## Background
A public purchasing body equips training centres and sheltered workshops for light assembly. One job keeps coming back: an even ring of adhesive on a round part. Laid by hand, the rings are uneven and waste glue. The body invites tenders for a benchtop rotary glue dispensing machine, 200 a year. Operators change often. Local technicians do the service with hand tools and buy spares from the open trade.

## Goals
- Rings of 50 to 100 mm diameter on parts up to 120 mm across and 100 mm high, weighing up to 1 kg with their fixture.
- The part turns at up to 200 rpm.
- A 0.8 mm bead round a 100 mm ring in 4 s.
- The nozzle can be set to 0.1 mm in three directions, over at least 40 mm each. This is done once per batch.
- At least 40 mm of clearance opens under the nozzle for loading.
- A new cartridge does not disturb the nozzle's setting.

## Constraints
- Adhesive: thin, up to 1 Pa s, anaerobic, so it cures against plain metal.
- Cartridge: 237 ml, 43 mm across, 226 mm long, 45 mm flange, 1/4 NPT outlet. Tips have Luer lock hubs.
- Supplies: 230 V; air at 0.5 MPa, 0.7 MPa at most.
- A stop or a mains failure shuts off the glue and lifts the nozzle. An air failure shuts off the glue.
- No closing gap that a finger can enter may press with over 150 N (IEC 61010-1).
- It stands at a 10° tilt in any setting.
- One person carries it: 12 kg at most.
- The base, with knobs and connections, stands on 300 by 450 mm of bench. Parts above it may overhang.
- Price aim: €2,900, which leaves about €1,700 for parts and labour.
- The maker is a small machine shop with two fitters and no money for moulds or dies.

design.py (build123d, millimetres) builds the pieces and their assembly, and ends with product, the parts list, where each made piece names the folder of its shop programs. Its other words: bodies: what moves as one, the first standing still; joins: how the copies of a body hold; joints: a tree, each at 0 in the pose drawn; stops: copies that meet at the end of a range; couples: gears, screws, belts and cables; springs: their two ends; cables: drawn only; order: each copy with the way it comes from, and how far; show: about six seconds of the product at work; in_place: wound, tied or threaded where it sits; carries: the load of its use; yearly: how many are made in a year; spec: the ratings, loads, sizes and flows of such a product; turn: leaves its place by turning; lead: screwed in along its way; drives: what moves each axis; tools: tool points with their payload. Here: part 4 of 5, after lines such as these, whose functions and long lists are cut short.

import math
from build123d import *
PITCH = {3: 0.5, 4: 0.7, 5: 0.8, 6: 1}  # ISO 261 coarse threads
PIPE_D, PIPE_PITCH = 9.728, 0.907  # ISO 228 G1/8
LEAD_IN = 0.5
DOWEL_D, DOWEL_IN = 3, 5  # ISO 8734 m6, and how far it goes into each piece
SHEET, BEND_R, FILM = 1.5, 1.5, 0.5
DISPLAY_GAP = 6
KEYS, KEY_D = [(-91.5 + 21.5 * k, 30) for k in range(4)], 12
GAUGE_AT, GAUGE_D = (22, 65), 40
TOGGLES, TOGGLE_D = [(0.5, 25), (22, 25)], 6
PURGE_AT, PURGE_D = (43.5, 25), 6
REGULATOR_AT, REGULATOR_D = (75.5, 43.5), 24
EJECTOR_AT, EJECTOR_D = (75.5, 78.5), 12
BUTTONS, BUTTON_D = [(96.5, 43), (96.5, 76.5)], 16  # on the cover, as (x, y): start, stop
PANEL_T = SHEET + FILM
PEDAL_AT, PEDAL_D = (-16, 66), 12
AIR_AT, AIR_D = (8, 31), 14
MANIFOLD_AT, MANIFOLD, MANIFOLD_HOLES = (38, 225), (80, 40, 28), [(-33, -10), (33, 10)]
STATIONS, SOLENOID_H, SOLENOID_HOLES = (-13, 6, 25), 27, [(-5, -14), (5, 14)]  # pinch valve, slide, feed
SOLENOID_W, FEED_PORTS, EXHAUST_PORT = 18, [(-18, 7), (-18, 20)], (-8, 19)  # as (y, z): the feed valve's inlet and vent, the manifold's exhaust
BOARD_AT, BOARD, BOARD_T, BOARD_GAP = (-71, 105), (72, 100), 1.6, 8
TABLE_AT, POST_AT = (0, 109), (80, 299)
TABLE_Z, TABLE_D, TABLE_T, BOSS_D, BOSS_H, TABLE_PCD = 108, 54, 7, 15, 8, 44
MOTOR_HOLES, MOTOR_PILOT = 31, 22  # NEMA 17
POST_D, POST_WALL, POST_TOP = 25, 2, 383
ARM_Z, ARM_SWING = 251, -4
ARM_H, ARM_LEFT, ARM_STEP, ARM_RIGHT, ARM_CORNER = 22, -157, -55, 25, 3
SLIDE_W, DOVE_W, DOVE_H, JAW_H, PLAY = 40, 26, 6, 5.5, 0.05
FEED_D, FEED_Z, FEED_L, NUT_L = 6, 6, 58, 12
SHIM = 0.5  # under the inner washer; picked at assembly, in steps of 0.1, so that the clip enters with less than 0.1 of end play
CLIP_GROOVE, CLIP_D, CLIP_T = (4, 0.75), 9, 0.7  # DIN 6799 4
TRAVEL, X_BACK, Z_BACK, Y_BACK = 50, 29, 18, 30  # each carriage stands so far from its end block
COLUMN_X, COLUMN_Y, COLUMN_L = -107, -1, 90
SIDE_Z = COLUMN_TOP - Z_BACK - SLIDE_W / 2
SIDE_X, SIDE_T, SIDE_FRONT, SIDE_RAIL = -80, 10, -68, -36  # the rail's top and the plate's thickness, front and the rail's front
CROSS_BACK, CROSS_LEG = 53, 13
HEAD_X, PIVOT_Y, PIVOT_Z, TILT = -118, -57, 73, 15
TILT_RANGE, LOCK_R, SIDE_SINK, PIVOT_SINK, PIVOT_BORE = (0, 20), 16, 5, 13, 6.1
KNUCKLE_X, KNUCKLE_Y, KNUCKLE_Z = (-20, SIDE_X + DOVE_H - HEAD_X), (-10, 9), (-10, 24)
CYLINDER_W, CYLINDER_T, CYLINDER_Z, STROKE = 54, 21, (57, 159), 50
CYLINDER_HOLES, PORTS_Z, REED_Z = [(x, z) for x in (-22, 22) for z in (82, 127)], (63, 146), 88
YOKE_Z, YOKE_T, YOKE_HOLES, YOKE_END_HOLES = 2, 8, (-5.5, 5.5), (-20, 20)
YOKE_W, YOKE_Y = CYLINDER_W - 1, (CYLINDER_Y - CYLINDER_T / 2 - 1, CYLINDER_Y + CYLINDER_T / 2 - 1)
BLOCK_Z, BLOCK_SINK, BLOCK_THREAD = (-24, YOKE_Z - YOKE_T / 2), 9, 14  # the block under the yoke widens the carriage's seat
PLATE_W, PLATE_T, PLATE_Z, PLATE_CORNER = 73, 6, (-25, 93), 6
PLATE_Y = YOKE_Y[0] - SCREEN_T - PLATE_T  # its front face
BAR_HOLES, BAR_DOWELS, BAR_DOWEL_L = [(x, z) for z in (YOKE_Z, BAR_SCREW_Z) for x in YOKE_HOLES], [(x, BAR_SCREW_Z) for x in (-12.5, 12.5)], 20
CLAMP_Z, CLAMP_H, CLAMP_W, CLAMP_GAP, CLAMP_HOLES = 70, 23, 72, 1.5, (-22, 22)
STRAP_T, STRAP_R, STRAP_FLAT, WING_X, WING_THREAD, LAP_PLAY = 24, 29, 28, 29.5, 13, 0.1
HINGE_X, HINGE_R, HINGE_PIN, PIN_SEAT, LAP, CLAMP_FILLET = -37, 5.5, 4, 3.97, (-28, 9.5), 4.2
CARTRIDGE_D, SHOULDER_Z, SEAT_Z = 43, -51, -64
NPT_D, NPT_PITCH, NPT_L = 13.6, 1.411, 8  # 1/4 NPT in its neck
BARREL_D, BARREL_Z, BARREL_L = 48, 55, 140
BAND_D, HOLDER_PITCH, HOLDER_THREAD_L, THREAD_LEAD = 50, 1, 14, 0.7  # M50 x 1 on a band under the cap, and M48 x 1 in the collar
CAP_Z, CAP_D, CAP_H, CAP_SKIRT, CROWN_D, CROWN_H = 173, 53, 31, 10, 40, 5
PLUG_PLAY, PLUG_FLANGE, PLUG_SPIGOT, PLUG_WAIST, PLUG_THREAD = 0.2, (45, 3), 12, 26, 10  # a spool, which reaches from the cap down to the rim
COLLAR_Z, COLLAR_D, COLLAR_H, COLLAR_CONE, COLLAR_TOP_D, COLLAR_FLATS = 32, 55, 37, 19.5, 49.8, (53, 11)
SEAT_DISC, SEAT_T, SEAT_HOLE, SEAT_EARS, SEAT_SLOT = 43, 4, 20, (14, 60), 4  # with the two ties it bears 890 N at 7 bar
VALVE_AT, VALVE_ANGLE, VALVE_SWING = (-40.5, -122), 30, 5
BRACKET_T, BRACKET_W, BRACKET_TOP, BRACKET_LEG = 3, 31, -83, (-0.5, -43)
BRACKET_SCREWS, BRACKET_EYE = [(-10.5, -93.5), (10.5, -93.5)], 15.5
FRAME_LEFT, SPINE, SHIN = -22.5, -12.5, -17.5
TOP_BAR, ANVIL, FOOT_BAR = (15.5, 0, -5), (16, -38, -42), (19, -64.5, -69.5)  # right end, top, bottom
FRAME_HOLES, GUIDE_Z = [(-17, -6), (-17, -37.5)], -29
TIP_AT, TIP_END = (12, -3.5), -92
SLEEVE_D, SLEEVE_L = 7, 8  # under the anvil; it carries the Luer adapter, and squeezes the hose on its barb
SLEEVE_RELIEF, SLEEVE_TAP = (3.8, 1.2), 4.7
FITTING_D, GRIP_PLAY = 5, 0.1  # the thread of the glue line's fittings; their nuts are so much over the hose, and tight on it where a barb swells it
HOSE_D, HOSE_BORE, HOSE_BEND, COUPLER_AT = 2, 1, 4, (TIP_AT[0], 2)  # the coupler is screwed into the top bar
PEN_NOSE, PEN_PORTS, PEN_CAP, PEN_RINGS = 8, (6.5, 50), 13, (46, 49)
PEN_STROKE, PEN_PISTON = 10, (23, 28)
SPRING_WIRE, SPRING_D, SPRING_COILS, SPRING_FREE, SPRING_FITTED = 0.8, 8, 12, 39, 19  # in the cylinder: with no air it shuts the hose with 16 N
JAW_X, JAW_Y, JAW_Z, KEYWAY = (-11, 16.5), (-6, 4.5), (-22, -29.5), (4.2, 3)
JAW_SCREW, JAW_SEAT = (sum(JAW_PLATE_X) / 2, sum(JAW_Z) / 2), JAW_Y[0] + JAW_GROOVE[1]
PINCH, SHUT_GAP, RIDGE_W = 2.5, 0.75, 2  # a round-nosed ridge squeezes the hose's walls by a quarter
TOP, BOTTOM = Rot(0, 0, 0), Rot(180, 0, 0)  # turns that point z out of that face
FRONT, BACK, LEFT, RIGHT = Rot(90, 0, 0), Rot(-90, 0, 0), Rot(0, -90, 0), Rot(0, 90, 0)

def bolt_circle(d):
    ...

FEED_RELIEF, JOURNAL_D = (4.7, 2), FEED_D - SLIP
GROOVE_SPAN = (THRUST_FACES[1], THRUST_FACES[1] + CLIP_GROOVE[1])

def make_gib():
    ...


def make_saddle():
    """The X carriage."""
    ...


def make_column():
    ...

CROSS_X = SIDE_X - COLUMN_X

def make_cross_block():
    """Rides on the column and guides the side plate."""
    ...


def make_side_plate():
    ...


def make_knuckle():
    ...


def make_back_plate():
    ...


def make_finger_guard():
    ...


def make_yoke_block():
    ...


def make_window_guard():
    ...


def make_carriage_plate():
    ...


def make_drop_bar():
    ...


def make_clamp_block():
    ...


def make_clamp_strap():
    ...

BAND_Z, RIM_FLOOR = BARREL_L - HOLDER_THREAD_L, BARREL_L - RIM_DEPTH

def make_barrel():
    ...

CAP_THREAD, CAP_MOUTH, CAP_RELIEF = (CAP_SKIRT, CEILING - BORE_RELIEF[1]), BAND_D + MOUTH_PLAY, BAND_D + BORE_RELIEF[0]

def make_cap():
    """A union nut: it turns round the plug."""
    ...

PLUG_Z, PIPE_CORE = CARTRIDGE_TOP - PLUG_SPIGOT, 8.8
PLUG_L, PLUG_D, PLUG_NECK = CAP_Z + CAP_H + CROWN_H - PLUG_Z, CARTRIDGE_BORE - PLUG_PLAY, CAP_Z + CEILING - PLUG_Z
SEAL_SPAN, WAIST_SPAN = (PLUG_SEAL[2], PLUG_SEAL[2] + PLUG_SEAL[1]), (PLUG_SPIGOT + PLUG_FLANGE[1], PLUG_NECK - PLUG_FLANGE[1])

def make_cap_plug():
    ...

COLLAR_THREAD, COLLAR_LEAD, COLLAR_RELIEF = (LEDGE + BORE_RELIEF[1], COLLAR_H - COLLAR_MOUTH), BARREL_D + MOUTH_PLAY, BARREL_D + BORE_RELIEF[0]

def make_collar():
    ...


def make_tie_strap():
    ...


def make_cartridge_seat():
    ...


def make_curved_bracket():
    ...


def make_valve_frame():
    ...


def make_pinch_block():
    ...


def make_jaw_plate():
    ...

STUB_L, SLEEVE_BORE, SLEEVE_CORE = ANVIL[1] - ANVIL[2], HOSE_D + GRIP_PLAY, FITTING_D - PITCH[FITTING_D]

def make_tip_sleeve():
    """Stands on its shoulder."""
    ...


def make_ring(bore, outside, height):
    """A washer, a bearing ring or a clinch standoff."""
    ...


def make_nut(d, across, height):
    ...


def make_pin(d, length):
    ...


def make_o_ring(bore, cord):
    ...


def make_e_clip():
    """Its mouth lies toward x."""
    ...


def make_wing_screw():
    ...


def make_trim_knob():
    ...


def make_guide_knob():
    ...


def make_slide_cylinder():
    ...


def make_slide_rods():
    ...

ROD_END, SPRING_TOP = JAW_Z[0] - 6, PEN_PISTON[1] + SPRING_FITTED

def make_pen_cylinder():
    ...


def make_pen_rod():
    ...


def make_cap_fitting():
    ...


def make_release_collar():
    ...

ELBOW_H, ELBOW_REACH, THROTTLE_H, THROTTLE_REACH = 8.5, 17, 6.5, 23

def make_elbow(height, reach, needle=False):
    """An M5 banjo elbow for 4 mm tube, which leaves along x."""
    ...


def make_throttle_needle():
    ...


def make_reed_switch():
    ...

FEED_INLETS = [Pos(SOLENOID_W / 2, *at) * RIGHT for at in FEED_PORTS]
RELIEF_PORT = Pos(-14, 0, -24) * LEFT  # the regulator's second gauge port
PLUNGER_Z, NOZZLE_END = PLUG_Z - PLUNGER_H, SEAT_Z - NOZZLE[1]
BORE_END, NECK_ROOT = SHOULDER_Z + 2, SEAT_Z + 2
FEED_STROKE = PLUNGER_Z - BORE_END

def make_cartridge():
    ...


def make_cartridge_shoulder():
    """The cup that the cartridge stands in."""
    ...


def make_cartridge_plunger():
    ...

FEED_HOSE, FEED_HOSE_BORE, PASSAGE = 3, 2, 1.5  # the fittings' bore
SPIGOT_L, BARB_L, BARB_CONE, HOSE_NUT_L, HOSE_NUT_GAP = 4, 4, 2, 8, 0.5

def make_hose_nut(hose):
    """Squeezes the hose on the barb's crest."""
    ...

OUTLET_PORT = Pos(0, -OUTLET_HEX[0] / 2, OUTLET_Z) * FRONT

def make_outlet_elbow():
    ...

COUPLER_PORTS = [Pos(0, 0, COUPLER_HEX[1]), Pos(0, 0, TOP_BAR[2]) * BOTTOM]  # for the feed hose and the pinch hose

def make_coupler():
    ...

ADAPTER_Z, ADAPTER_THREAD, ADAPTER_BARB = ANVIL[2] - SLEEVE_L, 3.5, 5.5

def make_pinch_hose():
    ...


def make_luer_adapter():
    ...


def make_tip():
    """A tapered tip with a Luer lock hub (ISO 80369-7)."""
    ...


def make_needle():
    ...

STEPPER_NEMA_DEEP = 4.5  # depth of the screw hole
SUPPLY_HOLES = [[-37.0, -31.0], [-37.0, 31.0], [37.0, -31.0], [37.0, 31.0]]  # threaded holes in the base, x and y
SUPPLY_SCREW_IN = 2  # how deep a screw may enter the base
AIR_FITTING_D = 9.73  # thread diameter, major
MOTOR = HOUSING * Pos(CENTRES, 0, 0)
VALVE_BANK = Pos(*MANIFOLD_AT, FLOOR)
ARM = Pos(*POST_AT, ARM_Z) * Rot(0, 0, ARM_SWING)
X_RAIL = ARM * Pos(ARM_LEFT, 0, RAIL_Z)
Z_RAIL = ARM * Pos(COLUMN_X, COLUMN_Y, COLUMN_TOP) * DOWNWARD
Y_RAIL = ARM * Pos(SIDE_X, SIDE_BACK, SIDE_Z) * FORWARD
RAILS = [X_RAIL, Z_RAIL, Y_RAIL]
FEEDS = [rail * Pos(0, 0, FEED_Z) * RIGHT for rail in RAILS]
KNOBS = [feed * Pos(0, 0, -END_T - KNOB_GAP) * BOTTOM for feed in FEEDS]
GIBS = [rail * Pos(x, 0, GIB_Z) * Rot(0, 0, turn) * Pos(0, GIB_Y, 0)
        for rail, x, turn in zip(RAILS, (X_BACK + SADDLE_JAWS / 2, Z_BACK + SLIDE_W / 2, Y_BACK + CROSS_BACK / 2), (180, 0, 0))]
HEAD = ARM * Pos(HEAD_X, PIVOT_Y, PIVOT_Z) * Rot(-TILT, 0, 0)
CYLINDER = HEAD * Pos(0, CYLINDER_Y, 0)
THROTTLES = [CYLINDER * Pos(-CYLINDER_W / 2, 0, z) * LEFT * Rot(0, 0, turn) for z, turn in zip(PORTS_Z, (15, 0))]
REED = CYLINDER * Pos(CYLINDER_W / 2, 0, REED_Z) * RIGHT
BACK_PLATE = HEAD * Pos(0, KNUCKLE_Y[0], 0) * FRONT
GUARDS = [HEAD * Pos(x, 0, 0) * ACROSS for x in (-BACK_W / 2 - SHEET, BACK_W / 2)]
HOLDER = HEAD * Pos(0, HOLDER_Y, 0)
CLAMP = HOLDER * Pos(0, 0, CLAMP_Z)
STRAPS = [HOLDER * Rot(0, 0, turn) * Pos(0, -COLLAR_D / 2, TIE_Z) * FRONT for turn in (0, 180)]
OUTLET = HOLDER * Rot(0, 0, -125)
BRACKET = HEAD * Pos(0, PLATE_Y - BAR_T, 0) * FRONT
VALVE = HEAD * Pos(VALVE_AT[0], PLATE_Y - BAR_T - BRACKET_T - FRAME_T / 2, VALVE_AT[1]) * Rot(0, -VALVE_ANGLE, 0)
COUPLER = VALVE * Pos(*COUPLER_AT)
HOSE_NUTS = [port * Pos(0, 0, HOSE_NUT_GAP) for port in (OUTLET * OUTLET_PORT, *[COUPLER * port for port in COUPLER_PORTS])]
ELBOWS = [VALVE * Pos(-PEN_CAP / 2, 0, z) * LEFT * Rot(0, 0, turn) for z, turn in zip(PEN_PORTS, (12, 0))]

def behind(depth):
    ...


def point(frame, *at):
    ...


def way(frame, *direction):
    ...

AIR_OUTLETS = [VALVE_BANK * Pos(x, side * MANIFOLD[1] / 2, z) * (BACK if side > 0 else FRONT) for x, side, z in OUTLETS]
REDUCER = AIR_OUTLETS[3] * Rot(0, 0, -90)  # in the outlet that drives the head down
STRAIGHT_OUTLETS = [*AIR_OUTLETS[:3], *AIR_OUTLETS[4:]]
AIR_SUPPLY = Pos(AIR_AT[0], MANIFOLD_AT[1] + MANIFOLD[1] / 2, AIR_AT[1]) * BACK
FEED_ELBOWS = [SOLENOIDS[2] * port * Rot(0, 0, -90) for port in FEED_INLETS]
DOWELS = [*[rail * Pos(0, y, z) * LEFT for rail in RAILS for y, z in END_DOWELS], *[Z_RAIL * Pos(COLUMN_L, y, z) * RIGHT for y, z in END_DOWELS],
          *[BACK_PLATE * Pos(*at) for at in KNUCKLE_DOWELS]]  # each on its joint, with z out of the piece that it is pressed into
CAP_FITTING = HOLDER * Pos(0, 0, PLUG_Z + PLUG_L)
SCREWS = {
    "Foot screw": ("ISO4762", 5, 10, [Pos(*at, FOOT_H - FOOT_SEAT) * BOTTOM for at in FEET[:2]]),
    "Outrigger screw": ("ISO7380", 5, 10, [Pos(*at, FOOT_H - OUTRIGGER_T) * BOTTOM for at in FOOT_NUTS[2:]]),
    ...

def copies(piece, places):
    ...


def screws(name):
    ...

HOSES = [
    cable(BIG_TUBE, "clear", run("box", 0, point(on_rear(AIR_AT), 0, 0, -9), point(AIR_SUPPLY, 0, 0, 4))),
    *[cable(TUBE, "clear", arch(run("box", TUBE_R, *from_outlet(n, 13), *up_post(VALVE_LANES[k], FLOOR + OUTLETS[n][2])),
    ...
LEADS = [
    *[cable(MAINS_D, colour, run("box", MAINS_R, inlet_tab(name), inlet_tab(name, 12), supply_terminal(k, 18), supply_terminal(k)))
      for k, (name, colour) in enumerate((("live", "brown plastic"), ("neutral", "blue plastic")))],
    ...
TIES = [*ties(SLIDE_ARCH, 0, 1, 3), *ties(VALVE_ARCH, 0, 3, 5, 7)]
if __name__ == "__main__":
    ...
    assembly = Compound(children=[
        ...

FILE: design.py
        *copies(make_e_clip(), [feed * Pos(0, 0, GROOVE_SPAN[1] - CLIP_T) for feed in FEEDS]),  # Feed clip
        *copies(make_pin(DOWEL_D, 2 * DOWEL_IN), [dowel * Pos(0, 0, -DOWEL_IN) for dowel in DOWELS]),  # Dowel
        *copies(make_trim_knob(), KNOBS),  # Trim knob
        *screws("Knob screw"),  # Knob screw
        *copies(make_gib(), GIBS),  # Gib
        *screws("Gib screw"),  # Gib screw
        X_RAIL * Pos(X_BACK, 0, 0) * make_saddle(),  # Saddle-1
        Z_RAIL * make_column(),  # Column-1
        *screws("Column screw"),  # Column screw
        ARM * Pos(COLUMN_X, COLUMN_Y, SIDE_Z) * make_cross_block(),  # Cross block-1
        Y_RAIL * make_side_plate(),  # Side plate-1
        *screws("Stop screw"),  # Stop screw
        HEAD * make_knuckle(),  # Knuckle-1
        HEAD * Pos(KNUCKLE_X[1] + SIDE_T - SIDE_SINK, 0, 0) * RIGHT * make_ring(6.4, 12, 0.5),  # Pivot washer-1
        *screws("Pivot screw"),  # Pivot screw
        *screws("Lock screw"),  # Lock screw
        BACK_PLATE * make_back_plate(),  # Back plate-1
        *copies(make_finger_guard(), GUARDS),  # Finger guard
        *screws("Guard screw"),  # Guard screw
        *screws("Knuckle screw"),  # Knuckle screw
        CYLINDER * make_slide_cylinder(),  # Slide cylinder-1
        CYLINDER * make_slide_rods(),  # Slide rods-1
        *screws("Cylinder screw"),  # Cylinder screw
        *copies(make_elbow(THROTTLE_H, THROTTLE_REACH, needle=True), THROTTLES),  # Throttle
        *copies(make_throttle_needle(), [throttle * Pos(0, 0, THROTTLE_H + 4.5) for throttle in THROTTLES]),  # Throttle needle
        REED * make_reed_switch(),  # Reed switch-1
        *screws("Reed screw"),  # Reed screw
        HEAD * make_yoke_block(),  # Yoke block-1
        *screws("Block screw"),  # Block screw
        *copies(make_pin(DOWEL_D, BAR_DOWEL_L), [BRACKET * Pos(*at, -BAR_DOWEL_L) for at in BAR_DOWELS]),  # Bar dowel
        HEAD * Pos(0, YOKE_Y[0], 0) * FRONT * make_window_guard(),  # Window guard-1
        HEAD * Pos(0, PLATE_Y + PLATE_T, 0) * FRONT * make_carriage_plate(),  # Carriage plate-1
        HEAD * Pos(0, PLATE_Y, 0) * FRONT * make_drop_bar(),  # Drop bar-1
        *screws("Yoke screw"),  # Yoke screw
        *screws("Bar screw"),  # Bar screw
        CLAMP * make_clamp_block(),  # Clamp block-1
        *screws("Clamp screw"),  # Clamp screw
        CLAMP * make_clamp_strap(),  # Clamp strap-1
        CLAMP * Pos(HINGE_X, 0, 0) * make_pin(HINGE_PIN, 20),  # Hinge pin-1
        CLAMP * Pos(WING_X, -STRAP_T, CLAMP_H / 2) * FRONT * make_wing_screw(),  # Wing screw-1
        HOLDER * Pos(0, 0, BARREL_Z) * make_barrel(),  # Barrel-1
        HOLDER * Pos(0, 0, CAP_Z) * make_cap(),  # Cap-1
        HOLDER * Pos(0, 0, PLUG_Z) * make_cap_plug(),  # Cap plug-1
        HOLDER * Pos(0, 0, PLUG_Z + sum(SEAL_SPAN) / 2) * make_o_ring(36, 2.5),  # Cap seal-1
        CAP_FITTING * make_cap_fitting(),  # Cap fitting-1
        CAP_FITTING * make_release_collar(),  # Release collar-1
        HOLDER * Pos(0, 0, COLLAR_Z) * make_collar(),  # Collar-1
        HOLDER * make_cartridge(),  # Cartridge-1
        HOLDER * make_cartridge_shoulder(),  # Cartridge shoulder-1
        HOLDER * make_cartridge_plunger(),  # Cartridge plunger-1
        HOLDER * Pos(0, 0, SEAT_Z - SEAT_T) * make_cartridge_seat(),  # Cartridge seat-1
        *copies(make_tie_strap(), STRAPS),  # Tie strap
        *screws("Tie screw"),  # Tie screw
        OUTLET * make_outlet_elbow(),  # Outlet elbow-1
        *copies(make_hose_nut(FEED_HOSE), HOSE_NUTS[:2]),  # Feed hose nut
        BRACKET * make_curved_bracket(),  # Curved bracket-1
        *copies(make_ring(4.3, 9, 0.8), [BRACKET * Pos(*at, BRACKET_T) for at in BRACKET_SCREWS]),  # Bracket washer
        *screws("Bracket screw"),  # Bracket screw
        VALVE * make_valve_frame(),  # Valve frame-1
        *screws("Frame screw"),  # Frame screw
        VALVE * make_pen_cylinder(),  # Pen cylinder-1
        VALVE * make_pen_rod(),  # Pen rod-1
        VALVE * Pos(0, 0, PEN_PISTON[1]) * make_ring(SPRING_D - 2 * SPRING_WIRE, SPRING_D, SPRING_FITTED),  # Pen spring-1
        VALVE * behind(-TOP_BAR[2]) * make_nut(PEN_NOSE, 11, 3),  # Nose nut-1
        *copies(make_elbow(ELBOW_H, ELBOW_REACH), [*ELBOWS, *FEED_ELBOWS]),  # Elbow
        VALVE * make_pinch_block(),  # Pinch block-1
        VALVE * Pos(0, JAW_SEAT, 0) * FRONT * make_jaw_plate(),  # Jaw plate-1
        *screws("Jaw screw"),  # Jaw screw
        VALVE * Pos(0, 0, JAW_Z[0]) * make_nut(4, 7, 2),  # Rod nut-1
        VALVE * Pos(FRAME_LEFT, 0, GUIDE_Z) * LEFT * make_guide_knob(),  # Guide knob-1
        VALVE * make_pinch_hose(),  # Pinch hose-1
        COUPLER * make_coupler(),  # Coupler-1
        HOSE_NUTS[2] * make_hose_nut(HOSE_D),  # Pinch hose nut-1
        VALVE * Pos(*TIP_AT, ANVIL[2]) * make_tip_sleeve(),  # Tip sleeve-1
        VALVE * Pos(*TIP_AT) * make_luer_adapter(),  # Luer adapter-1
        VALVE * Pos(*TIP_AT) * make_tip(),  # Tip-1
        VALVE * Pos(*TIP_AT) * make_needle(),  # Needle-1
    ])


# ---------------------------------------------------------------- product
def made(name, material, finish, *threads):
    return {name: {"folder": name.lower().replace(" ", "_"), "material": material, "finish": finish, **({"threads": list(threads)} if threads else {})}}


def bought(what, material, finish, grams, *threads, **more):
    return {"bought": what, "material": material, "finish": finish, "grams": grams, **({"threads": list(threads)} if threads else {}), **more}


def male(d, pitch, z0, z1, frame=TOP):
    return {"male": True, "d": d, "pitch": pitch, "from": point(frame, 0, 0, z0), "to": point(frame, 0, 0, z1)}


def female(d, pitch, z0, z1, frame=TOP):
    return {**male(d, pitch, z0, z1, frame), "male": False}


def panel_nut(d, pitch, height, grams, material="brass", finish="nickel"):
    return bought(f"panel nut M{d}x{pitch}", material, finish, grams, female(d, pitch, 0, height))


def named(name, *numbers):
    return [f"{name}-{k}" for k in numbers or range(1, len(SCREWS[name][3]) + 1)]


def one(*names):
    return [f"{name}-1" for name in names]


def put(names, frame, *direction, travel=60):
    """A step: the copies come from that direction of the frame."""
    return {"put": names, "from": way(frame, *direction), "travel": travel}


def drive_in(name, *numbers):
    """A step for each screw, along its own axis."""
    *_, length, places = SCREWS[name]
    return [put([f"{name}-{k}"], places[k - 1], 0, 0, 1, travel=length + 12) for k in numbers or range(1, len(places) + 1)]


def sideways(names, rise, side=(0, -1, 0), far=40):
    """A step in the valve's frame: in from the front or from that side, then along the cylinder's axis."""
    return {"put": names, "path": [[rise * v for v in way(VALVE, 0, 0, 1)], [far * v for v in way(VALVE, *side)]]}


def group(name, first, *steps):
    return {"group": name, "steps": [{"put": first}, *steps]}


def dowels_in(*numbers):
    return put(named("Dowel", *numbers), DOWELS[numbers[0] - 1], 0, 0, 1, travel=15)


def feed_group(k):
    """A feed screw, captive in its end block."""
    feed = FEEDS[k - 1]
    return group(f"feed {k}", named("End block", k), put(named("Thrust washer", 2 * k - 1), feed, 0, 0, -1), put(named("Feed screw", k), feed, 0, 0, -1, travel=90),
                 put(named("Feed shim", k), feed, 0, 0, 1, travel=70), put(named("Thrust washer", 2 * k), feed, 0, 0, 1, travel=70), put(named("Feed clip", k), feed, -1, 0, 0, travel=20))


def trim_steps(k):
    """Gib, dowels, feed screw with its end block, and knob of one trim."""
    return [put(named("Gib", k), RAILS[k - 1], -1, 0, 0, travel=90), *drive_in("Gib screw", 2 * k - 1, 2 * k), dowels_in(2 * k - 1, 2 * k),
            put([f"@feed {k}"], RAILS[k - 1], -1, 0, 0, travel=70), *drive_in("End block screw", 2 * k - 1, 2 * k),
            put(named("Trim knob", k), RAILS[k - 1], -1, 0, 0), *drive_in("Knob screw", k)]


def joint(name, kind, on, moves, frame, axis, span=None, **more):
    return {"name": name, "type": kind, "on": on, "moves": moves, "at": point(frame, 0, 0, 0), "axis": way(frame, *axis), **({"range": span} if span else {}), **more}


ALLOY, BLACK, BRIGHT, STAINLESS = "aluminium 6061-T6", "#161616 anodised", "aluminium", "stainless steel 303"
KEY = "square push switch 12 mm, momentary, 1 A"
START, STOP = [f"rectangular push button 16 mm, {action}, 3 A" for action in ("momentary, normally open", "latching, normally closed")]
PURGE, GAUGE = "miniature push button 6 mm, momentary, 1 A", "panel pressure gauge 40, 0 to 10 bar, push-in port"
STEPPER, SOLENOID = "NEMA stepper motor 17, 42 x 40, D shaft 5, 0.42 N m", "pneumatic solenoid valve 5/2, manifold type, 24 V DC 2.5 W"
FEED_VALVE = "pneumatic solenoid valve 3/2, direct acting, normally closed, vacuum to 7 bar, body ported G1/8 and M5, 24 V DC 2.5 W"
TWIN_ROD = "twin-rod air cylinder 16 x 50, magnetic piston, rubber bumpers, 200 N at 5 bar"
PEN = (f"pen air cylinder 10 x 10, double acting, 39 N at 5 bar, rod out by a compression spring: wire {SPRING_WIRE}, outside {SPRING_D}, "
       f"{SPRING_COILS} active coils, free length {SPRING_FREE}")
THROTTLE, FITTING = "two-way throttle elbow M5, 4 mm tube, meters in and out", "short push-in fitting G1/8, 6 mm tube, 10 bar"
SMALL_FITTING, BIG_FITTING = [f"push-in pneumatic fitting {size} mm tube, straight, 10 bar" for size in ("M5, 4", "G1/8, 6")]
UNION = "push-in bulkhead union, 6 mm tube, 10 bar"
INLINE = "keyed in-line connector, 4 poles, 3 A, with a self-adhesive foot"
SUPPLY = "enclosed power supply 24 V 50 W, 2.2 A, 99 x 82 x 30"
CARTRIDGE = "industrial cartridge 8 fl oz (237 ml), Semco pattern, 43 x 226, 1/4 NPT outlet, air-driven plunger, 6 bar, filled with thin adhesive"
TIP = "all-plastic dispensing tip, Luer lock hub, polypropylene needle, 18 gauge"
TRIMS = [("x", "arm", "saddle", X_BACK, 1), ("z", "saddle", "cross block", Z_BACK, 1), ("y", "cross block", "side plate", Y_BACK, -1)]

product = {
    "name": "Benchtop rotary glue dispenser",
    "yearly": 200,
    "pieces": {
        **made("Tray", "steel DC01", "#e4e4e0 paint"),
        **made("Cover", "steel DC01", "#4f90dc paint"),
        **made("Cover insert", "steel DC01", "#4f90dc paint"),
        **made("Outrigger", "aluminium 5052-H32", BRIGHT),
        **made("Overlay", "PC", "#e8e8e4 plastic"),
        **made("Control board", "FR4", "green plastic"),
        **made("Deck", ALLOY, BRIGHT),
        **made("Pillar", ALLOY, BRIGHT),
        **made("Bearing housing", ALLOY, BRIGHT),
        **made("Bearing spacer", ALLOY, BRIGHT),
        **made("Spindle", STAINLESS, "stainless steel"),
        **made("Table", STAINLESS, "stainless steel"),
        **made("Motor plate", "aluminium 5052-H32", BRIGHT),
        **made("Post socket", ALLOY, BRIGHT),
        **made("Post", "stainless steel 304", "polished stainless steel"),
        **made("Arm", ALLOY, BLACK),
        **made("End block", ALLOY, BLACK),
        **made("Feed screw", STAINLESS, "stainless steel", male(FEED_D, 1, FEED_RELIEF[1], FEED_L)),
        **made("Gib", "brass C360", "brass"),
        **made("Saddle", ALLOY, BLACK, female(FEED_D, 1, 0, NUT_L, Pos(0, 0, FEED_Z) * RIGHT)),
        **made("Column", ALLOY, BLACK),
        **made("Cross block", ALLOY, BLACK, female(FEED_D, 1, 0, NUT_L, Pos(0, FEED_Z, SLIDE_W / 2) * BOTTOM), female(FEED_D, 1, 0, NUT_L, Pos(CROSS_X - FEED_Z, CROSS_BACK, 0) * FRONT)),
        **made("Side plate", ALLOY, BLACK),
        **made("Knuckle", ALLOY, BLACK),
        **made("Back plate", ALLOY, BLACK),
        **made("Finger guard", "stainless steel 304", "stainless steel"),
        **made("Yoke block", ALLOY, BLACK),
        **made("Window guard", "aluminium 5052-H32", BLACK),
        **made("Carriage plate", ALLOY, BRIGHT),
        **made("Drop bar", ALLOY, BRIGHT),
        **made("Clamp block", ALLOY, BRIGHT),
        **made("Clamp strap", ALLOY, BRIGHT),
        **made("Barrel", ALLOY, BRIGHT, male(BARREL_D, HOLDER_PITCH, THREAD_LEAD, HOLDER_THREAD_L), male(BAND_D, HOLDER_PITCH, BAND_Z + THREAD_LEAD, BARREL_L - THREAD_LEAD)),
        **made("Cap", ALLOY, BRIGHT, female(BAND_D, HOLDER_PITCH, *CAP_THREAD)),
        **made("Cap plug", ALLOY, BRIGHT, female(PIPE_D, PIPE_PITCH, PLUG_L - PLUG_THREAD, PLUG_L)),
        **made("Collar", ALLOY, BRIGHT, female(BARREL_D, HOLDER_PITCH, *COLLAR_THREAD)),
        **made("Tie strap", "stainless steel 304", "stainless steel"),
        **made("Cartridge seat", "stainless steel 304", "stainless steel"),
        **made("Curved bracket", "stainless steel 304", "stainless steel"),
        **made("Valve frame", ALLOY, "nickel", female(FITTING_D, 0.8, *TOP_BAR[1:], Pos(*COUPLER_AT)), female(FITTING_D, 0.8, *ANVIL[1:], Pos(*TIP_AT))),
        **made("Pinch block", "brass C360", "nickel"),
        **made("Jaw plate", "stainless steel 304", "stainless steel"),
        **made("Tip sleeve", ALLOY, BRIGHT, male(FITTING_D, 0.8, SLEEVE_RELIEF[1], STUB_L - LEAD_IN), female(FITTING_D, 0.8, -SLEEVE_L, SLEEVE_TAP - SLEEVE_L)),
        **{name: {"bought": f"{standard} M{d}x{length}", "finish": "stainless steel"} for name, (standard, d, length, _) in SCREWS.items()},
        "Foot nut": {"bought": "CLINCH M5"},
        "Cover nut": {"bought": "CLINCH M4"},
        "Inlet nut": {"bought": "CLINCH M3"},
        "Insert nut": {"bought": "CLINCH M3"},
        "Display standoff": {"bought": f"STANDOFF M3x{DISPLAY_GAP}"},
        "Board standoff": {"bought": f"STANDOFF M3x{BOARD_GAP}"},
        "Earth stud": {"bought": "STUD M4x12"},  # its flush head is clinched into the sheet
        "Earth nut": {"bought": "ISO4032 M4"},
        "Rod nut": {"bought": "ISO4035 M4"},
        "Bracket washer": {"bought": "ISO7089 M4"},
        "Pivot washer": {"bought": "DIN137 M6"},
        "Bearing inner ring": {"bought": "BEARING 6001"},
        "Bearing outer ring": {"bought": "BEARING 6001"},
        "Cap seal": {"bought": "ORING 36x2.5", "material": "rubber NBR"},
        "Feed clip": {"bought": f"DIN6799 {CLIP_GROOVE[0]}"},
        "Thrust washer": bought("oil-impregnated sintered bronze thrust washer 6 x 10 x 1", "sintered bronze", "brass", 0.35),
        "Feed shim": bought(f"shim ring 6 x 10 x {SHIM}, from a set of 0.1 to 1 thick", "stainless steel 304", "stainless steel", 0.2),
        "Dowel": bought(f"hardened dowel pin {DOWEL_D} m6 x {2 * DOWEL_IN}, steel, ISO 8734", "bearing steel 100Cr6", "ground steel", 0.55),
        "Bar dowel": bought(f"hardened dowel pin {DOWEL_D} m6 x {BAR_DOWEL_L}, steel, ISO 8734", "bearing steel 100Cr6", "ground steel", 1.1),
        "Bore circlip": bought("bore circlip DIN 472 28 x 1.2", "spring steel", "blackened steel", 1.8, flexible=True),
        "Shaft circlip": bought("shaft circlip DIN 471 12 x 1", "spring steel", "blackened steel", 0.5, flexible=True),
        "Foot": bought("rubber foot 30 x 15, screw hole M5, 21 kg", "rubber", "black rubber", 10.7),
        "Rear foot": bought("cylindrical rubber foot 30 x 10, screw hole M5, 21 kg", "rubber", "black rubber", 8.4),
        "Hinge pin": bought("hardened dowel pin 4 m6 x 20, steel, ISO 8734", "bearing steel 100Cr6", "ground steel", 2),
        "Post bush": bought("ribbed rubber edge bush for 25 x 2 tube", "rubber", "black rubber", 1),
        "Post collar": bought("one-piece clamp collar, bore 25, 45 x 15, with its M6 screw", "aluminium", "aluminium", 48),
        "Earth washer": bought("serrated lock washer DIN 6798 A 4.3", "spring steel", "zinc steel", 0.1),
        "Earth terminal": bought("crimp ring terminal M4, 0.5-1.5 mm2", "copper", "tin", 0.7),
        "Wing screw": bought("wing screw M5x35, small form, 20 across", "stainless steel 304", "stainless steel", 11, male(5, 0.8, 0, -35)),
        "Trim knob": bought("fluted knob 26, bore 6, M4 set screw", "bakelite", "black plastic", 10, female(4, 0.7, 3, 8, Pos(0, 0, 3) * RIGHT)),
        "Guide knob": bought("star knob 27, M4x14 stud", "PA6-GF30", "black plastic", 7, male(4, 0.7, 0, -14)),
        "Stepper caps": bought(STEPPER, "die-cast aluminium", "aluminium", 53.2, *[female(3, 0.5, 0, -STEPPER_NEMA_DEEP, Pos(*at)) for at in bolt_circle(MOTOR_HOLES * math.sqrt(2))]),
        "Stepper stator": bought(STEPPER, "laminated steel", "black paint", 222.6),
        "Stepper leads": bought(STEPPER, "copper wire in pvc", "red plastic", 0.23),
        "Stepper shaft": bought(STEPPER, STAINLESS, "ground steel", 4.1),
        "Spindle pulley": bought("timing pulley GT2, 60 teeth, 6 mm belt, bore 8", "aluminium", "aluminium", 32, female(4, 0.7, 4, 10, Pos(0, 0, 3.5) * RIGHT)),
        "Motor pulley": bought("timing pulley GT2, 20 teeth, 6 mm belt, bore 5", "aluminium", "aluminium", 6, female(3, 0.5, 2.5, 8, Pos(0, 0, 3.5) * RIGHT)),
        "Belt": bought("timing belt round-tooth 2 mm, 6 wide, endless, 200 long, 100 teeth", "rubber", "black rubber", 1.5, flexible=True),
        "Slide cylinder": bought(TWIN_ROD, "aluminium", "aluminium", 220, *[female(4, 0.7, 0, -8, Pos(x, CYLINDER_T / 2, z) * BACK) for x, z in CYLINDER_HOLES],
                                 *[female(5, 0.8, 0, -5, Pos(-CYLINDER_W / 2, 0, z) * LEFT) for z in PORTS_Z], female(3, 0.5, 0, -5, Pos(CYLINDER_W / 2, 0, REED_Z + 5) * RIGHT)),
        "Slide rods": bought(TWIN_ROD, "steel C45", "chrome", 100, *[female(4, 0.7, 0, -10, Pos(x, -CYLINDER_T / 2 - 1, YOKE_Z) * FRONT) for x in YOKE_HOLES],
                             *[female(4, 0.7, 0, YOKE_T, Pos(x, 0, BLOCK_Z[1])) for x in YOKE_END_HOLES]),
        "Pen cylinder": bought(PEN, "stainless steel 304", "stainless steel", 22, male(PEN_NOSE, 1, 0, -9), *[female(5, 0.8, 0, -4, Pos(-PEN_CAP / 2, 0, z) * LEFT) for z in PEN_PORTS]),
        "Pen rod": bought(PEN, "stainless steel 304", "chrome", 7, male(4, 0.7, ROD_END, ROD_END + 12.5)),
        "Pen spring": bought(PEN, "spring steel", "zinc steel", 1.2),
        "Nose nut": panel_nut(PEN_NOSE, 1, 3, 1.3),
        "Throttle": bought(THROTTLE, "brass", "light grey plastic", 6, male(5, 0.8, 0, -3.5), female(3, 0.35, THROTTLE_H + 1, THROTTLE_H + 4.5)),
        "Throttle needle": bought(THROTTLE, "brass", "nickel", 2.5, male(3, 0.35, 0, -3)),
        "Elbow": bought("push-in elbow M5, 4 mm tube, compact, 10 bar", "brass", "light grey plastic", 4, male(5, 0.8, 0, -3.5)),
        "Outlet fitting": bought(SMALL_FITTING, "brass", "nickel", 7.6, male(5, 0.8, 0, -4)),
        "Slide reducer": bought("push-in pressure reducer, elbow M5, 4 mm tube, relieving, with free return flow, 10 bar in, set and locked at 1 bar", "brass", "light grey plastic", 16,
                                male(5, 0.8, 0, -3.5)),
        "Outlet collar": bought(SMALL_FITTING, "pom", "black plastic", 0.14),
        "Supply fitting": bought(BIG_FITTING, "brass", "nickel", 14.1, male(AIR_FITTING_D, PIPE_PITCH, 0, -6)),
        "Supply collar": bought(BIG_FITTING, "pom", "black plastic", 0.26),
        "Big elbow": bought("push-in elbow G1/8, 6 mm tube, swivelling, 10 bar", "brass", "light grey plastic", 13, male(PIPE_D, PIPE_PITCH, 0, -6)),
        "Cap fitting": bought(FITTING, "brass", "nickel", 9, male(PIPE_D, PIPE_PITCH, 0, -6)),
        "Release collar": bought(FITTING, "acetal (POM)", "black plastic", 0.4),
        "Reed switch": bought("reed switch for air cylinders, two-wire, 24 V 100 mA", "PA6", "black plastic", 3),
        "Manifold": bought("valve manifold, 2 stations and a blank one, G1/8 supply and exhaust, M5 outlets and two M5 supply tappings", "aluminium", "aluminium", 170,
                           *[female(5, 0.8, 0, -6, VALVE_BANK.inverse() * outlet) for outlet in AIR_OUTLETS],
                           *[female(PIPE_D, PIPE_PITCH, 0, -8, port) for port in (VALVE_BANK.inverse() * AIR_SUPPLY, Pos(-MANIFOLD[0] / 2, *EXHAUST_PORT) * LEFT)],
                           *[female(4, 0.7, 0, 8, Pos(*at)) for at in MANIFOLD_HOLES],
                           *[female(3, 0.5, 0, -5, Pos(x + dx, y, MANIFOLD[2])) for x in STATIONS for dx, y in SOLENOID_HOLES]),
        "Solenoid valve": bought(SOLENOID, "aluminium", "aluminium", 58),
        "Solenoid coil": bought(SOLENOID, "PA6", "black plastic", 45),
        "Feed valve": bought(FEED_VALVE, "aluminium", "aluminium", 58, female(PIPE_D, PIPE_PITCH, SOLENOID_H, SOLENOID_H - 8), *[female(5, 0.8, 0, -5, port) for port in FEED_INLETS]),
        "Feed coil": bought(FEED_VALVE, "PA6", "black plastic", 45),
        "Silencer": bought("plug-in silencer, porous polyethylene, 6 mm stem", "HDPE", "white plastic", 2),
        "Air inlet": bought(UNION, "brass", "nickel", 22, male(AIR_D, 1, 0, -18)),
        "Air inlet nut": panel_nut(AIR_D, 1, 4, 3.5),
        "Exhaust union": bought(UNION, "brass", "nickel", 22, male(AIR_D, 1, 0, -18)),
        "Exhaust nut": panel_nut(AIR_D, 1, 4, 3.5),
        "Regulator": bought("miniature panel pressure regulator, relieving, 10 bar in, 0.2 to 4 bar out, push-in ports", "zinc", "black plastic", 95, male(REGULATOR_D, 1, -PANEL_T, 8),
                            female(PIPE_D, PIPE_PITCH, 0, -8, RELIEF_PORT)),
        "Safety valve": bought("safety valve G1/8, set to 4.5 bar", "brass", "brass", 18, male(PIPE_D, PIPE_PITCH, 0, -6)),
        "Regulator nut": panel_nut(REGULATOR_D, 1, 5, 2, "acetal (POM)", "black plastic"),
        "Ejector": bought("suck-back ejector with needle valve, piped exhaust, push-in ports", "brass", "nickel", 70, male(EJECTOR_D, 1, -PANEL_T, 9)),
        "Ejector nut": panel_nut(EJECTOR_D, 1, 5.5, 4.5),
        "Gauge case": bought(GAUGE, "steel DC01", "chrome", 65, male(GAUGE_D, 1, 0, -12)),
        "Gauge dial": bought(GAUGE, "aluminium", "white paint", 2),
        "Gauge pointer": bought(GAUGE, "aluminium", "black paint", 0.2),
        "Gauge glass": bought(GAUGE, "acrylic", "clear", 1.4),
        "Gauge nut": panel_nut(GAUGE_D, 1, 6, 4, "acetal (POM)", "black plastic"),
        "Cartridge": bought(CARTRIDGE, "HDPE", "white plastic", 287, female(NPT_D, NPT_PITCH, NOZZLE_END, NECK_ROOT)),  # full
        "Cartridge shoulder": bought(CARTRIDGE, "HDPE", "#d2200f plastic", 8),
        "Cartridge plunger": bought(CARTRIDGE, "HDPE", "white plastic", 6),
        "Outlet elbow": bought("elbow 1/4 NPT with a threaded barb for hose 3 x 2, 8 bar", "PP", "white plastic", 2.8, male(NPT_D, NPT_PITCH, NOZZLE_END, NOZZLE_END + NPT_L),
                               male(FITTING_D, 0.8, 0, SPIGOT_L, OUTLET_PORT)),
        "Coupler": bought("bulkhead reducing union M5, threaded barbs for hoses 3 x 2 and 2 x 1, 8 bar", "PP", "#ecebe8 plastic", 0.35,
                          male(FITTING_D, 0.8, 0, TOP_BAR[2] - SPIGOT_L), male(FITTING_D, 0.8, 0, SPIGOT_L, COUPLER_PORTS[0])),
        "Feed hose nut": bought("union nut M5 for hose 3 x 2", "PP", "#ecebe8 plastic", 0.13, female(FITTING_D, 0.8, 0, SPIGOT_L)),
        "Pinch hose nut": bought("union nut M5 for hose 2 x 1", "PP", "black plastic", 0.14, female(FITTING_D, 0.8, 0, SPIGOT_L)),
        "Pinch hose": bought("TPE pinch hose 2 x 1, 6 bar", "TPE", "clear", 0.13, tube=HOSE_D),
        "Luer adapter": bought("male Luer lock adapter, ISO 80369-7, threaded barb M5 for hose 2 x 1", "PP", "#ecebe8 plastic", 0.35,
                               male(FITTING_D, 0.8, ADAPTER_Z, ADAPTER_Z + ADAPTER_THREAD)),
        "Tip": bought(TIP, "PP", "#ecebe8 plastic", 0.6),
        "Needle": bought(TIP, "PP", "#ecebe8 plastic", 0.01),
        "Display": bought("graphic LCD module 128 x 64, SPI, 5 V 30 mA", "glass", "#1c2020 plastic", 22),
        "Key": bought(KEY, "PA6", "black plastic", 4, male(KEY_D, 0.75, 0, -12)),
        "Red key cap": bought(KEY, "ABS", "#c8201c plastic", 0.4),
        "Yellow key cap": bought(KEY, "ABS", "#e6c619 plastic", 0.4),
        "Green key cap": bought(KEY, "ABS", "#23883c plastic", 0.4),
        "Key nut": panel_nut(KEY_D, 0.75, 2, 1),
        "Toggle switch": bought("miniature toggle switch, 6 mm bush, on-off, 3 A", "brass", "nickel", 5, male(TOGGLE_D, 0.75, -PANEL_T, 6)),
        "Purge button": bought(PURGE, "brass", "nickel", 3, male(PURGE_D, 0.75, -PANEL_T, 5)),
        "Purge button cap": bought(PURGE, "ABS", "black plastic", 0.2),

        "Toggle nut": panel_nut(TOGGLE_D, 0.75, 2, 0.7),
        "Start button": bought(START, "PA6", "black plastic", 10, male(BUTTON_D, 1, 0, -14)),
        "Stop button": bought(STOP, "PA6", "black plastic", 10, male(BUTTON_D, 1, 0, -14)),
        "Start cap": bought(START, "PC", "#2fa060 plastic", 1),
        "Stop cap": bought(STOP, "PC", "#c8282c plastic", 1),
        "Button nut": panel_nut(BUTTON_D, 1, 3, 0.5, "acetal (POM)", "black plastic"),
        "Cover socket": bought(INLINE, "PA6", "white plastic", 1.5),
        "Cover plug": bought(INLINE, "PA6", "white plastic", 1),
        "Pedal socket": bought("round panel socket 12 mm, 2 pins, 5 A", "zinc", "nickel", 6, male(PEDAL_D, 1, -SHEET, 8)),
        "Pedal nut": panel_nut(PEDAL_D, 1, 2, 1),
        "Mains inlet": bought("IEC appliance inlet with switch and fuse T1A, C14, 10 A, screwed", "PA6 V0", "black plastic", 30),
        "Power supply": bought(SUPPLY, "aluminium", "aluminium", 230, *[female(3, 0.5, 0, SUPPLY_SCREW_IN, Pos(*at)) for at in SUPPLY_HOLES]),
        "Terminal cover": bought(SUPPLY, "pc", "clear", 1.5),
    },
    "bodies": {
        "box": one("Tray"),
        "table": [*one("Spindle", "Table", "Table screw", "Shaft circlip", "Spindle pulley", "Spindle pulley screw"), *named("Bearing inner ring", 1, 2)],
        "rotor": one("Stepper shaft", "Motor pulley", "Motor pulley screw"),
        "arm": [*one("Arm", "Arm screw", "End block"), *named("End block screw", 1, 2), *named("Dowel", 1, 2), *named("Thrust washer", 1, 2), "Feed shim-1"],
        "saddle": [*one("Saddle", "Column", "Gib"), "End block-2", *named("Column screw"), *named("Gib screw", 1, 2), *named("End block screw", 3, 4),
                   *named("Dowel", 3, 4, 7, 8), *named("Thrust washer", 3, 4), "Feed shim-2"],
        "cross block": ["Cross block-1", *named("Gib", 2, 3), *named("Gib screw", 3, 4, 5, 6)],
        "side plate": [*one("Side plate", "Stop screw"), "End block-3", *named("End block screw", 5, 6), *named("Dowel", 5, 6), *named("Thrust washer", 5, 6), "Feed shim-3"],
        **{f"{axis} screw": [f"{name}-{k}" for name in ("Feed screw", "Feed clip", "Trim knob", "Knob screw")] for k, (axis, *_) in enumerate(TRIMS, 1)},
        "head": [*one("Knuckle", "Pivot washer", "Pivot screw", "Lock screw", "Back plate", "Slide cylinder", "Reed switch", "Reed screw"), *named("Knuckle screw"), *named("Cylinder screw"),
                 *named("Throttle", 1, 2), *named("Throttle needle", 1, 2), *named("Finger guard", 1, 2), *named("Guard screw"), *named("Dowel", 9, 10)],
        "carriage": [*one("Slide rods", "Yoke block", "Window guard", "Carriage plate", "Drop bar", "Clamp block", "Clamp strap", "Hinge pin", "Wing screw", "Barrel", "Cap", "Cap plug",
                          "Cap seal", "Cap fitting", "Release collar", "Collar", "Cartridge", "Cartridge shoulder", "Cartridge seat", "Outlet elbow", "Feed hose nut"),
                     *named("Yoke screw"), *named("Block screw"), *named("Bar screw"), *named("Bar dowel", 1, 2), *named("Clamp screw"),
                     *named("Tie strap", 1, 2), *named("Tie screw"), *named("Bracket screw"), *named("Bracket washer", 1, 2)],
        "plunger": one("Cartridge plunger"),
        "valve": [*one("Curved bracket", "Valve frame", "Pen cylinder", "Pen spring", "Nose nut", "Guide knob", "Pinch hose", "Coupler", "Pinch hose nut", "Tip sleeve", "Luer adapter", "Tip", "Needle"),
                  "Feed hose nut-2", *named("Frame screw"), *named("Elbow", 1, 2)],
        "jaw": one("Pen rod", "Pinch block", "Rod nut", "Jaw plate", "Jaw screw"),
    },
    "joins": [
        *[[name, "Tray-1", "press"] for name in [*named("Foot nut", 1, 2, 3, 4, 5, 6), *named("Cover nut", 1, 2, 3, 4, 5, 6), *named("Inlet nut", 1, 2), *named("Insert nut", 1, 2),
                                                 *named("Display standoff", 1, 2, 3, 4), *named("Board standoff", 1, 2, 3, 4), "Earth stud-1"]],
        ["Earth stud-2", "Cover-1", "press"],
        ["Post bush-1", "Post-1", "press"],
        ["Post collar-1", "Post-1", "clamp"],
        ["Overlay-1", "Tray-1", "glue"],
        *[[name, "Spindle-1", "press"] for name in named("Bearing inner ring", 1, 2)],
        ["Hinge pin-1", "Clamp block-1", "press"],
        *[[f"Dowel-{k}", piece, "press"] for pair, piece in enumerate(one("Arm", "Column", "Side plate", "Column", "Knuckle")) for k in (2 * pair + 1, 2 * pair + 2)],
        *[[name, "Yoke block-1", "press"] for name in named("Bar dowel", 1, 2)],
        *[[name, "Cartridge seat-1", "weld"] for name in named("Tie strap", 1, 2)],  # TIG, along the heads
        *[[f"Silencer-{k}", f"Exhaust union-{k}", "press"] for k in (1, 2)],  # the stem, in the union's collet
        ["Cover socket-1", "Cover-1", "glue"],
        ["Barrel-1", "Clamp strap-1", "clamp"],
        ["Tip-1", "Luer adapter-1", "press"],  # the Luer taper, which the hub's lugs draw home in the collar's thread and lock there
        *[["Pinch hose-1", fitting, "press"] for fitting in one("Luer adapter", "Coupler")],  # over their barbs, where sleeve and nut squeeze it
        ["Gauge pointer-1", "Gauge case-1", "press"],  # it turns on the spindle of the gauge's movement
    ],
    "joints": [
        joint("table", "hinge", "box", "table", Pos(*TABLE_AT, TABLE_Z), (0, 0, 1)),
        joint("motor", "hinge", "box", "rotor", MOTOR, (0, 0, 1)),
        # The arm turns all round; its hoses allow a quarter turn each way. It lifts off the post once they are unplugged.
        # It rests on the post collar, which is set lower for a lower arm and brought up under a raised one
        joint("arm", "turn-slide", "box", "arm", ARM, (0, 0, 1), {"slide": [0, POST_TOP - ARM_Z - ARM_H], "turn": [-90, 90]}, holds_by=["Arm-1", "Post-1"], comes_out=True),
        *[joint(f"{axis} trim", "slide", on, moves, rail * Pos(back, 0, 0), (sense, 0, 0), [-back, TRAVEL - back], holds_by=[f"Feed screw-{k}", "Saddle-1" if k == 1 else "Cross block-1"])
          for k, ((axis, on, moves, back, sense), rail) in enumerate(zip(TRIMS, RAILS), 1)],
        *[joint(f"{axis} knob", "hinge", on if sense > 0 else moves, f"{axis} screw", feed, (0, 0, -1), [-360 * back, 360 * (TRAVEL - back)])
          for (axis, on, moves, back, sense), feed in zip(TRIMS, FEEDS)],
        joint("tilt", "hinge", "side plate", "head", HEAD * Pos(KNUCKLE_X[1], 0, 0), (-1, 0, 0), [end - TILT for end in TILT_RANGE], holds_by=["Lock screw-1", "Side plate-1"]),
        joint("lift", "slide", "head", "carriage", CYLINDER * Pos(0, 0, CYLINDER_Z[0]), (0, 0, 1), [0, STROKE]),
        # The regulated air moves the plunger: 380 N at 3 bar, 510 N at the regulator's end of 4 bar, 575 N when the safety valve opens
        joint("feed", "slide", "carriage", "plunger", HOLDER * Pos(0, 0, PLUNGER_Z), (0, 0, -1), [0, FEED_STROKE], holds_by="load"),
        joint("valve tilt", "hinge", "carriage", "valve", BRACKET * Pos(*BRACKET_SCREWS[0]), (0, 0, 1), [-VALVE_SWING, VALVE_SWING], holds_by=["Bracket washer-2", "Curved bracket-1"]),
        joint("pinch", "slide", "valve", "jaw", VALVE, (0, 0, -1), [0, PINCH]),
    ],
    "couples": [
        {"follows": "motor", "drive": "table", "between": ["Motor pulley-1", "Spindle pulley-1"], "belt": "Belt-1"},
        *[{"follows": f"{axis} trim", "drive": f"{axis} knob", "ratio": PITCH[FEED_D] / 360, "between": ["Saddle-1" if k == 1 else "Cross block-1", f"Feed screw-{k}"]}
          for k, (axis, *_) in enumerate(TRIMS, 1)],
    ],
    "stops": [{"joint": name, "at": at, "between": one(a, b) if "-" not in a else [a, b]} for name, at, a, b in (
        ("arm.slide", 0, "Arm", "Post collar"),
        ("x trim", -X_BACK, "Saddle", "End block"), ("x trim", TRAVEL - X_BACK, "Saddle", "Arm"),
        ("z trim", -Z_BACK, "Cross block-1", "End block-2"), ("z trim", TRAVEL - Z_BACK, "Cross block", "Saddle"),
        ("y trim", -Y_BACK, "End block-3", "Cross block-1"), ("y trim", TRAVEL - Y_BACK, "Stop screw", "Cross block"),
        *[("tilt", end - TILT, "Lock screw", "Side plate") for end in TILT_RANGE],
        *[("lift", end, "Slide rods", "Slide cylinder") for end in (0, STROKE)],
        ("feed", 0, "Cartridge plunger", "Cap plug"), ("feed", FEED_STROKE, "Cartridge plunger", "Cartridge"),
        *[("valve tilt", end, "Curved bracket-1", "Bracket screw-2") for end in (-VALVE_SWING, VALVE_SWING)],
        ("pinch", 0, "Pen rod", "Pen cylinder"), ("pinch", PINCH, "Pinch block", "Valve frame"))],
    "springs": [{"copy": "Pen spring-1", "from": ["valve", point(VALVE, 0, 0, SPRING_TOP)], "to": ["jaw", point(VALVE, 0, 0, PEN_PISTON[1])]}],
    "drives": [
        # The belt's 26 N limits the running torque; the peak is half the motor's holding torque through 3 to 1.
        {"joint": "table", "by": ["Stepper stator-1", "Stepper shaft-1"], "rated": 0.5, "peak": 0.63, "speed": 1200},
        # Cylinders: rated at 5 bar less friction, peak at 7 bar. The slide's figures are those of its way up. It comes down on the reducer's 1 bar,
        # whatever the supply: 40 N of air and 14 N of weight, against the 150 N that IEC 61010-1 allows.
        {"joint": "lift", "by": ["Slide cylinder-1", "Slide rods-1"], "rated": 105, "peak": 210, "speed": 150},
        {"joint": "pinch", "by": ["Pen cylinder-1", "Pen rod-1"], "rated": 27, "peak": 55, "speed": 250},
    ],
    "tools": [{"on": "Table-1", "at": [*TABLE_AT, TABLE_Z + TABLE_T], "payload_kg": 1}, {"on": "Needle-1", "at": point(VALVE, *TIP_AT, TIP_END), "payload_kg": 0}],
    # Mains, 230 V 0.4 A: inlet, fuse and two-pole switch to the supply's L and N; earth from the inlet to the tray's stud, and on to the supply and the cover's stud.
    # The bare pillars, deck and socket bond the post to the tray.
    # 24 V 2.2 A: supply to the board's "power" socket. It feeds the 5 V regulator, and passes the latching stop button ("cover") to the drive rail.
    # A divider tells the controller that the drive rail is off, so that nothing moves again before the next start.
    # Drive rail, 24 V 1.2 A: DRV8825 stepper driver, 1.2 A a phase, to the motor ("motor"); three transistors with diodes to the coils, 0.1 A each ("valves").
    # 5 V 0.5 A: controller, display ("display"), and the inputs of keys, toggles, purge and start buttons, pedal and reed switch, each on its own pair of leads.
    # Start button, pedal and reed switch come in through a suppressor diode, 1 k and 100 nF.
    # Air, 5 bar, from the shop's filter-regulator with its shut-off: inlet to manifold; valve 1 to the pinch valve, valve 2 to the slide, whose upper port it feeds through a reducer of 1 bar.
    # The lower outlets, live with the coils off, go to the pen cylinder's rear port and the slide's lower port. Two tappings feed regulator and ejector all the time.
    # The regulator, with the gauge and a safety valve of 4.5 bar, feeds the feed valve. Coil on: set pressure on the cartridge. Coil off: the cartridge vents through the ejector, which sucks back until the hose is pinched.
    # Both exhausts are piped out through the rear wall. With the coils off the head is up and the hose shut; with no air the spring keeps the hose shut, and the head sinks on its throttles.
    # Glue: cartridge, elbow, 3 x 2 feed hose, coupler, pinch hose, Luer lock, tip; every joint is screwed. At 1 Pa s, 22 mm3 a second flow for each bar: 1.8 bar lay a 0.8 bead round a ring of 50 in two seconds.
    "cables": [*HOSES, *TIES, *LEADS],
    "order": [
        group("stirrup", one("Cartridge seat"), *[put([f"Tie strap-{k}"], strap, 0, 0, 1) for k, strap in enumerate(STRAPS, 1)]),
        {"put": one("Tray")},
        put(named("Foot nut", 1, 2, 3, 4, 5, 6), TOP, 0, 0, 1, travel=100),
        put(named("Cover nut", 1, 2, 3), TOP, 1, 0, 0, travel=15), put(named("Cover nut", 4, 5, 6), TOP, -1, 0, 0, travel=15),
        put([*named("Inlet nut", 1, 2), *named("Insert nut", 1, 2)], TOP, 0, -1, 0, travel=15),
        put(named("Display standoff", 1, 2, 3, 4), TOP, 0, -1, 0),
        put([*named("Board standoff", 1, 2, 3, 4), "Earth stud-1"], TOP, 0, 0, -1),
        put(one("Overlay"), TOP, 0, -1, 0),
        put(named("Foot", 1, 2), TOP, 0, 0, -1), *drive_in("Foot screw"),
        put(named("Outrigger", 1, 2), TOP, 0, 0, -1), *drive_in("Outrigger screw"),
        put(named("Rear foot", 1, 2), TOP, 0, 0, -1), *drive_in("Rear foot screw"),
        put(one("Display"), TOP, 0, 1, 0), *drive_in("Display screw"),
        *[put([f"Key-{k}", cap], TOP, 0, -1, 0) for k, cap in enumerate([*one("Red key cap", "Yellow key cap"), *named("Green key cap", 1, 2)], 1)],
        put(named("Key nut", 1, 2, 3, 4), TOP, 0, 1, 0),
        put(named("Toggle switch", 1, 2), TOP, 0, 1, 0), put(one("Purge button", "Purge button cap"), TOP, 0, 1, 0), put(named("Toggle nut", 1, 2, 3), TOP, 0, -1, 0),
        put(one("Gauge case", "Gauge dial", "Gauge pointer", "Gauge glass"), TOP, 0, -1, 0), put(one("Gauge nut"), TOP, 0, 1, 0),
        group("regulator", one("Regulator"), put(one("Safety valve"), TOP, -1, 0, 0)),
        put(["@regulator"], TOP, 0, 1, 0), put(one("Ejector"), TOP, 0, 1, 0), put(one("Regulator nut", "Ejector nut"), TOP, 0, -1, 0),
        put([*one("Mains inlet", "Air inlet"), *named("Exhaust union", 1, 2)], TOP, 0, 1, 0), *drive_in("Inlet screw"),
        put([*one("Pedal socket", "Air inlet nut"), *named("Exhaust nut", 1, 2)], TOP, 0, -1, 0, travel=20), put([*one("Pedal nut"), *named("Silencer", 1, 2)], TOP, 0, 1, 0),
        *[put([name], TOP, 0, 0, 1, travel=15) for name in (*one("Earth terminal", "Earth washer", "Earth nut"), *named("Earth terminal", 2, 3), "Earth washer-2", "Earth nut-2")],
        put(one("Power supply", "Terminal cover"), TOP, 0, 0, 1, travel=100), put(one("Control board"), TOP, 0, 0, 1, travel=100),
        *drive_in("Supply screw"), *drive_in("Board screw"),
        group("valve bank", one("Manifold"),
              *[put([f"Outlet fitting-{k}", f"Outlet collar-{k}"], outlet, 0, 0, 1) for k, outlet in enumerate(STRAIGHT_OUTLETS, 1)], put(one("Slide reducer"), REDUCER, 0, 0, 1),
              put(one("Supply fitting", "Supply collar"), TOP, 0, 1, 0), put(["Big elbow-2"], TOP, -1, 0, 0),
              *[put([f"Solenoid valve-{k}", f"Solenoid coil-{k}"], TOP, 0, 0, 1) for k in (1, 2)], put(one("Feed valve", "Feed coil"), TOP, 0, 0, 1), *drive_in("Solenoid screw"),
              put(["Big elbow-1"], TOP, 0, 0, 1), put(named("Elbow", 3, 4), TOP, 1, 0, 0)),
        put(["@valve bank"], TOP, 0, 0, 1, travel=100), *drive_in("Manifold screw"),
        put(named("Pillar", 1, 2, 3, 4), TOP, 0, 0, 1, travel=100), *drive_in("Pillar screw"),
        group("spindle", one("Spindle"),
              put(["Bearing inner ring-2", "Bearing outer ring-2"], TOP, 0, 0, -1, travel=90), put(one("Bearing spacer"), TOP, 0, 0, -1, travel=90),
              put(["Bearing inner ring-1", "Bearing outer ring-1"], TOP, 0, 0, -1), put(one("Shaft circlip"), TOP, 0, 0, -1)),
        group("drive", one("Bearing housing"),
              put(["@spindle"], TOP, 0, 0, 1, travel=90), put(one("Bore circlip"), TOP, 0, 0, 1),
              put(one("Motor plate"), TOP, 0, 0, -1), *drive_in("Motor plate screw"),
              put(one("Stepper caps", "Stepper stator", "Stepper leads", "Stepper shaft"), TOP, 0, 0, 1, travel=90), *drive_in("Motor screw"),
              put(one("Spindle pulley", "Motor pulley"), TOP, 0, 0, -1), *drive_in("Spindle pulley screw"), *drive_in("Motor pulley screw"),
              {"put": one("Belt"), "in_place": "wound"}),
        group("deck", one("Deck"),
              put(["@drive"], TOP, 0, 0, -1), *drive_in("Housing screw"), put(one("Post socket"), TOP, 0, 0, -1), *drive_in("Socket screw"),
              put(one("Post"), TOP, 0, 0, 1), *drive_in("Post screw")),
        put(["@deck"], TOP, 0, 0, 1, travel=100), *drive_in("Deck screw"),
        group("column", one("Column"), dowels_in(7, 8), put(one("Saddle"), TOP, 0, 0, -1), *drive_in("Column screw")),
        *[feed_group(k) for k in (1, 2, 3)],
        group("trims", one("Arm"),
              *drive_in("Arm screw"), put(["@column"], X_RAIL, -1, 0, 0, travel=100), *trim_steps(1),
              put(one("Cross block"), Z_RAIL, -1, 0, 0, travel=80), *trim_steps(2),
              put(one("Side plate"), Y_RAIL, -1, 0, 0, travel=140), *drive_in("Stop screw"), *trim_steps(3)),
        put(one("Post collar"), TOP, 0, 0, 1, travel=160),
        put(["@trims"], TOP, 0, 0, 1, travel=160), put(one("Post bush"), TOP, 0, 0, 1),
        group("carriage", one("Carriage plate"), put(one("Clamp block"), HEAD, 0, -1, 0), *drive_in("Clamp screw"), put(one("Hinge pin"), HEAD, 0, 0, 1)),
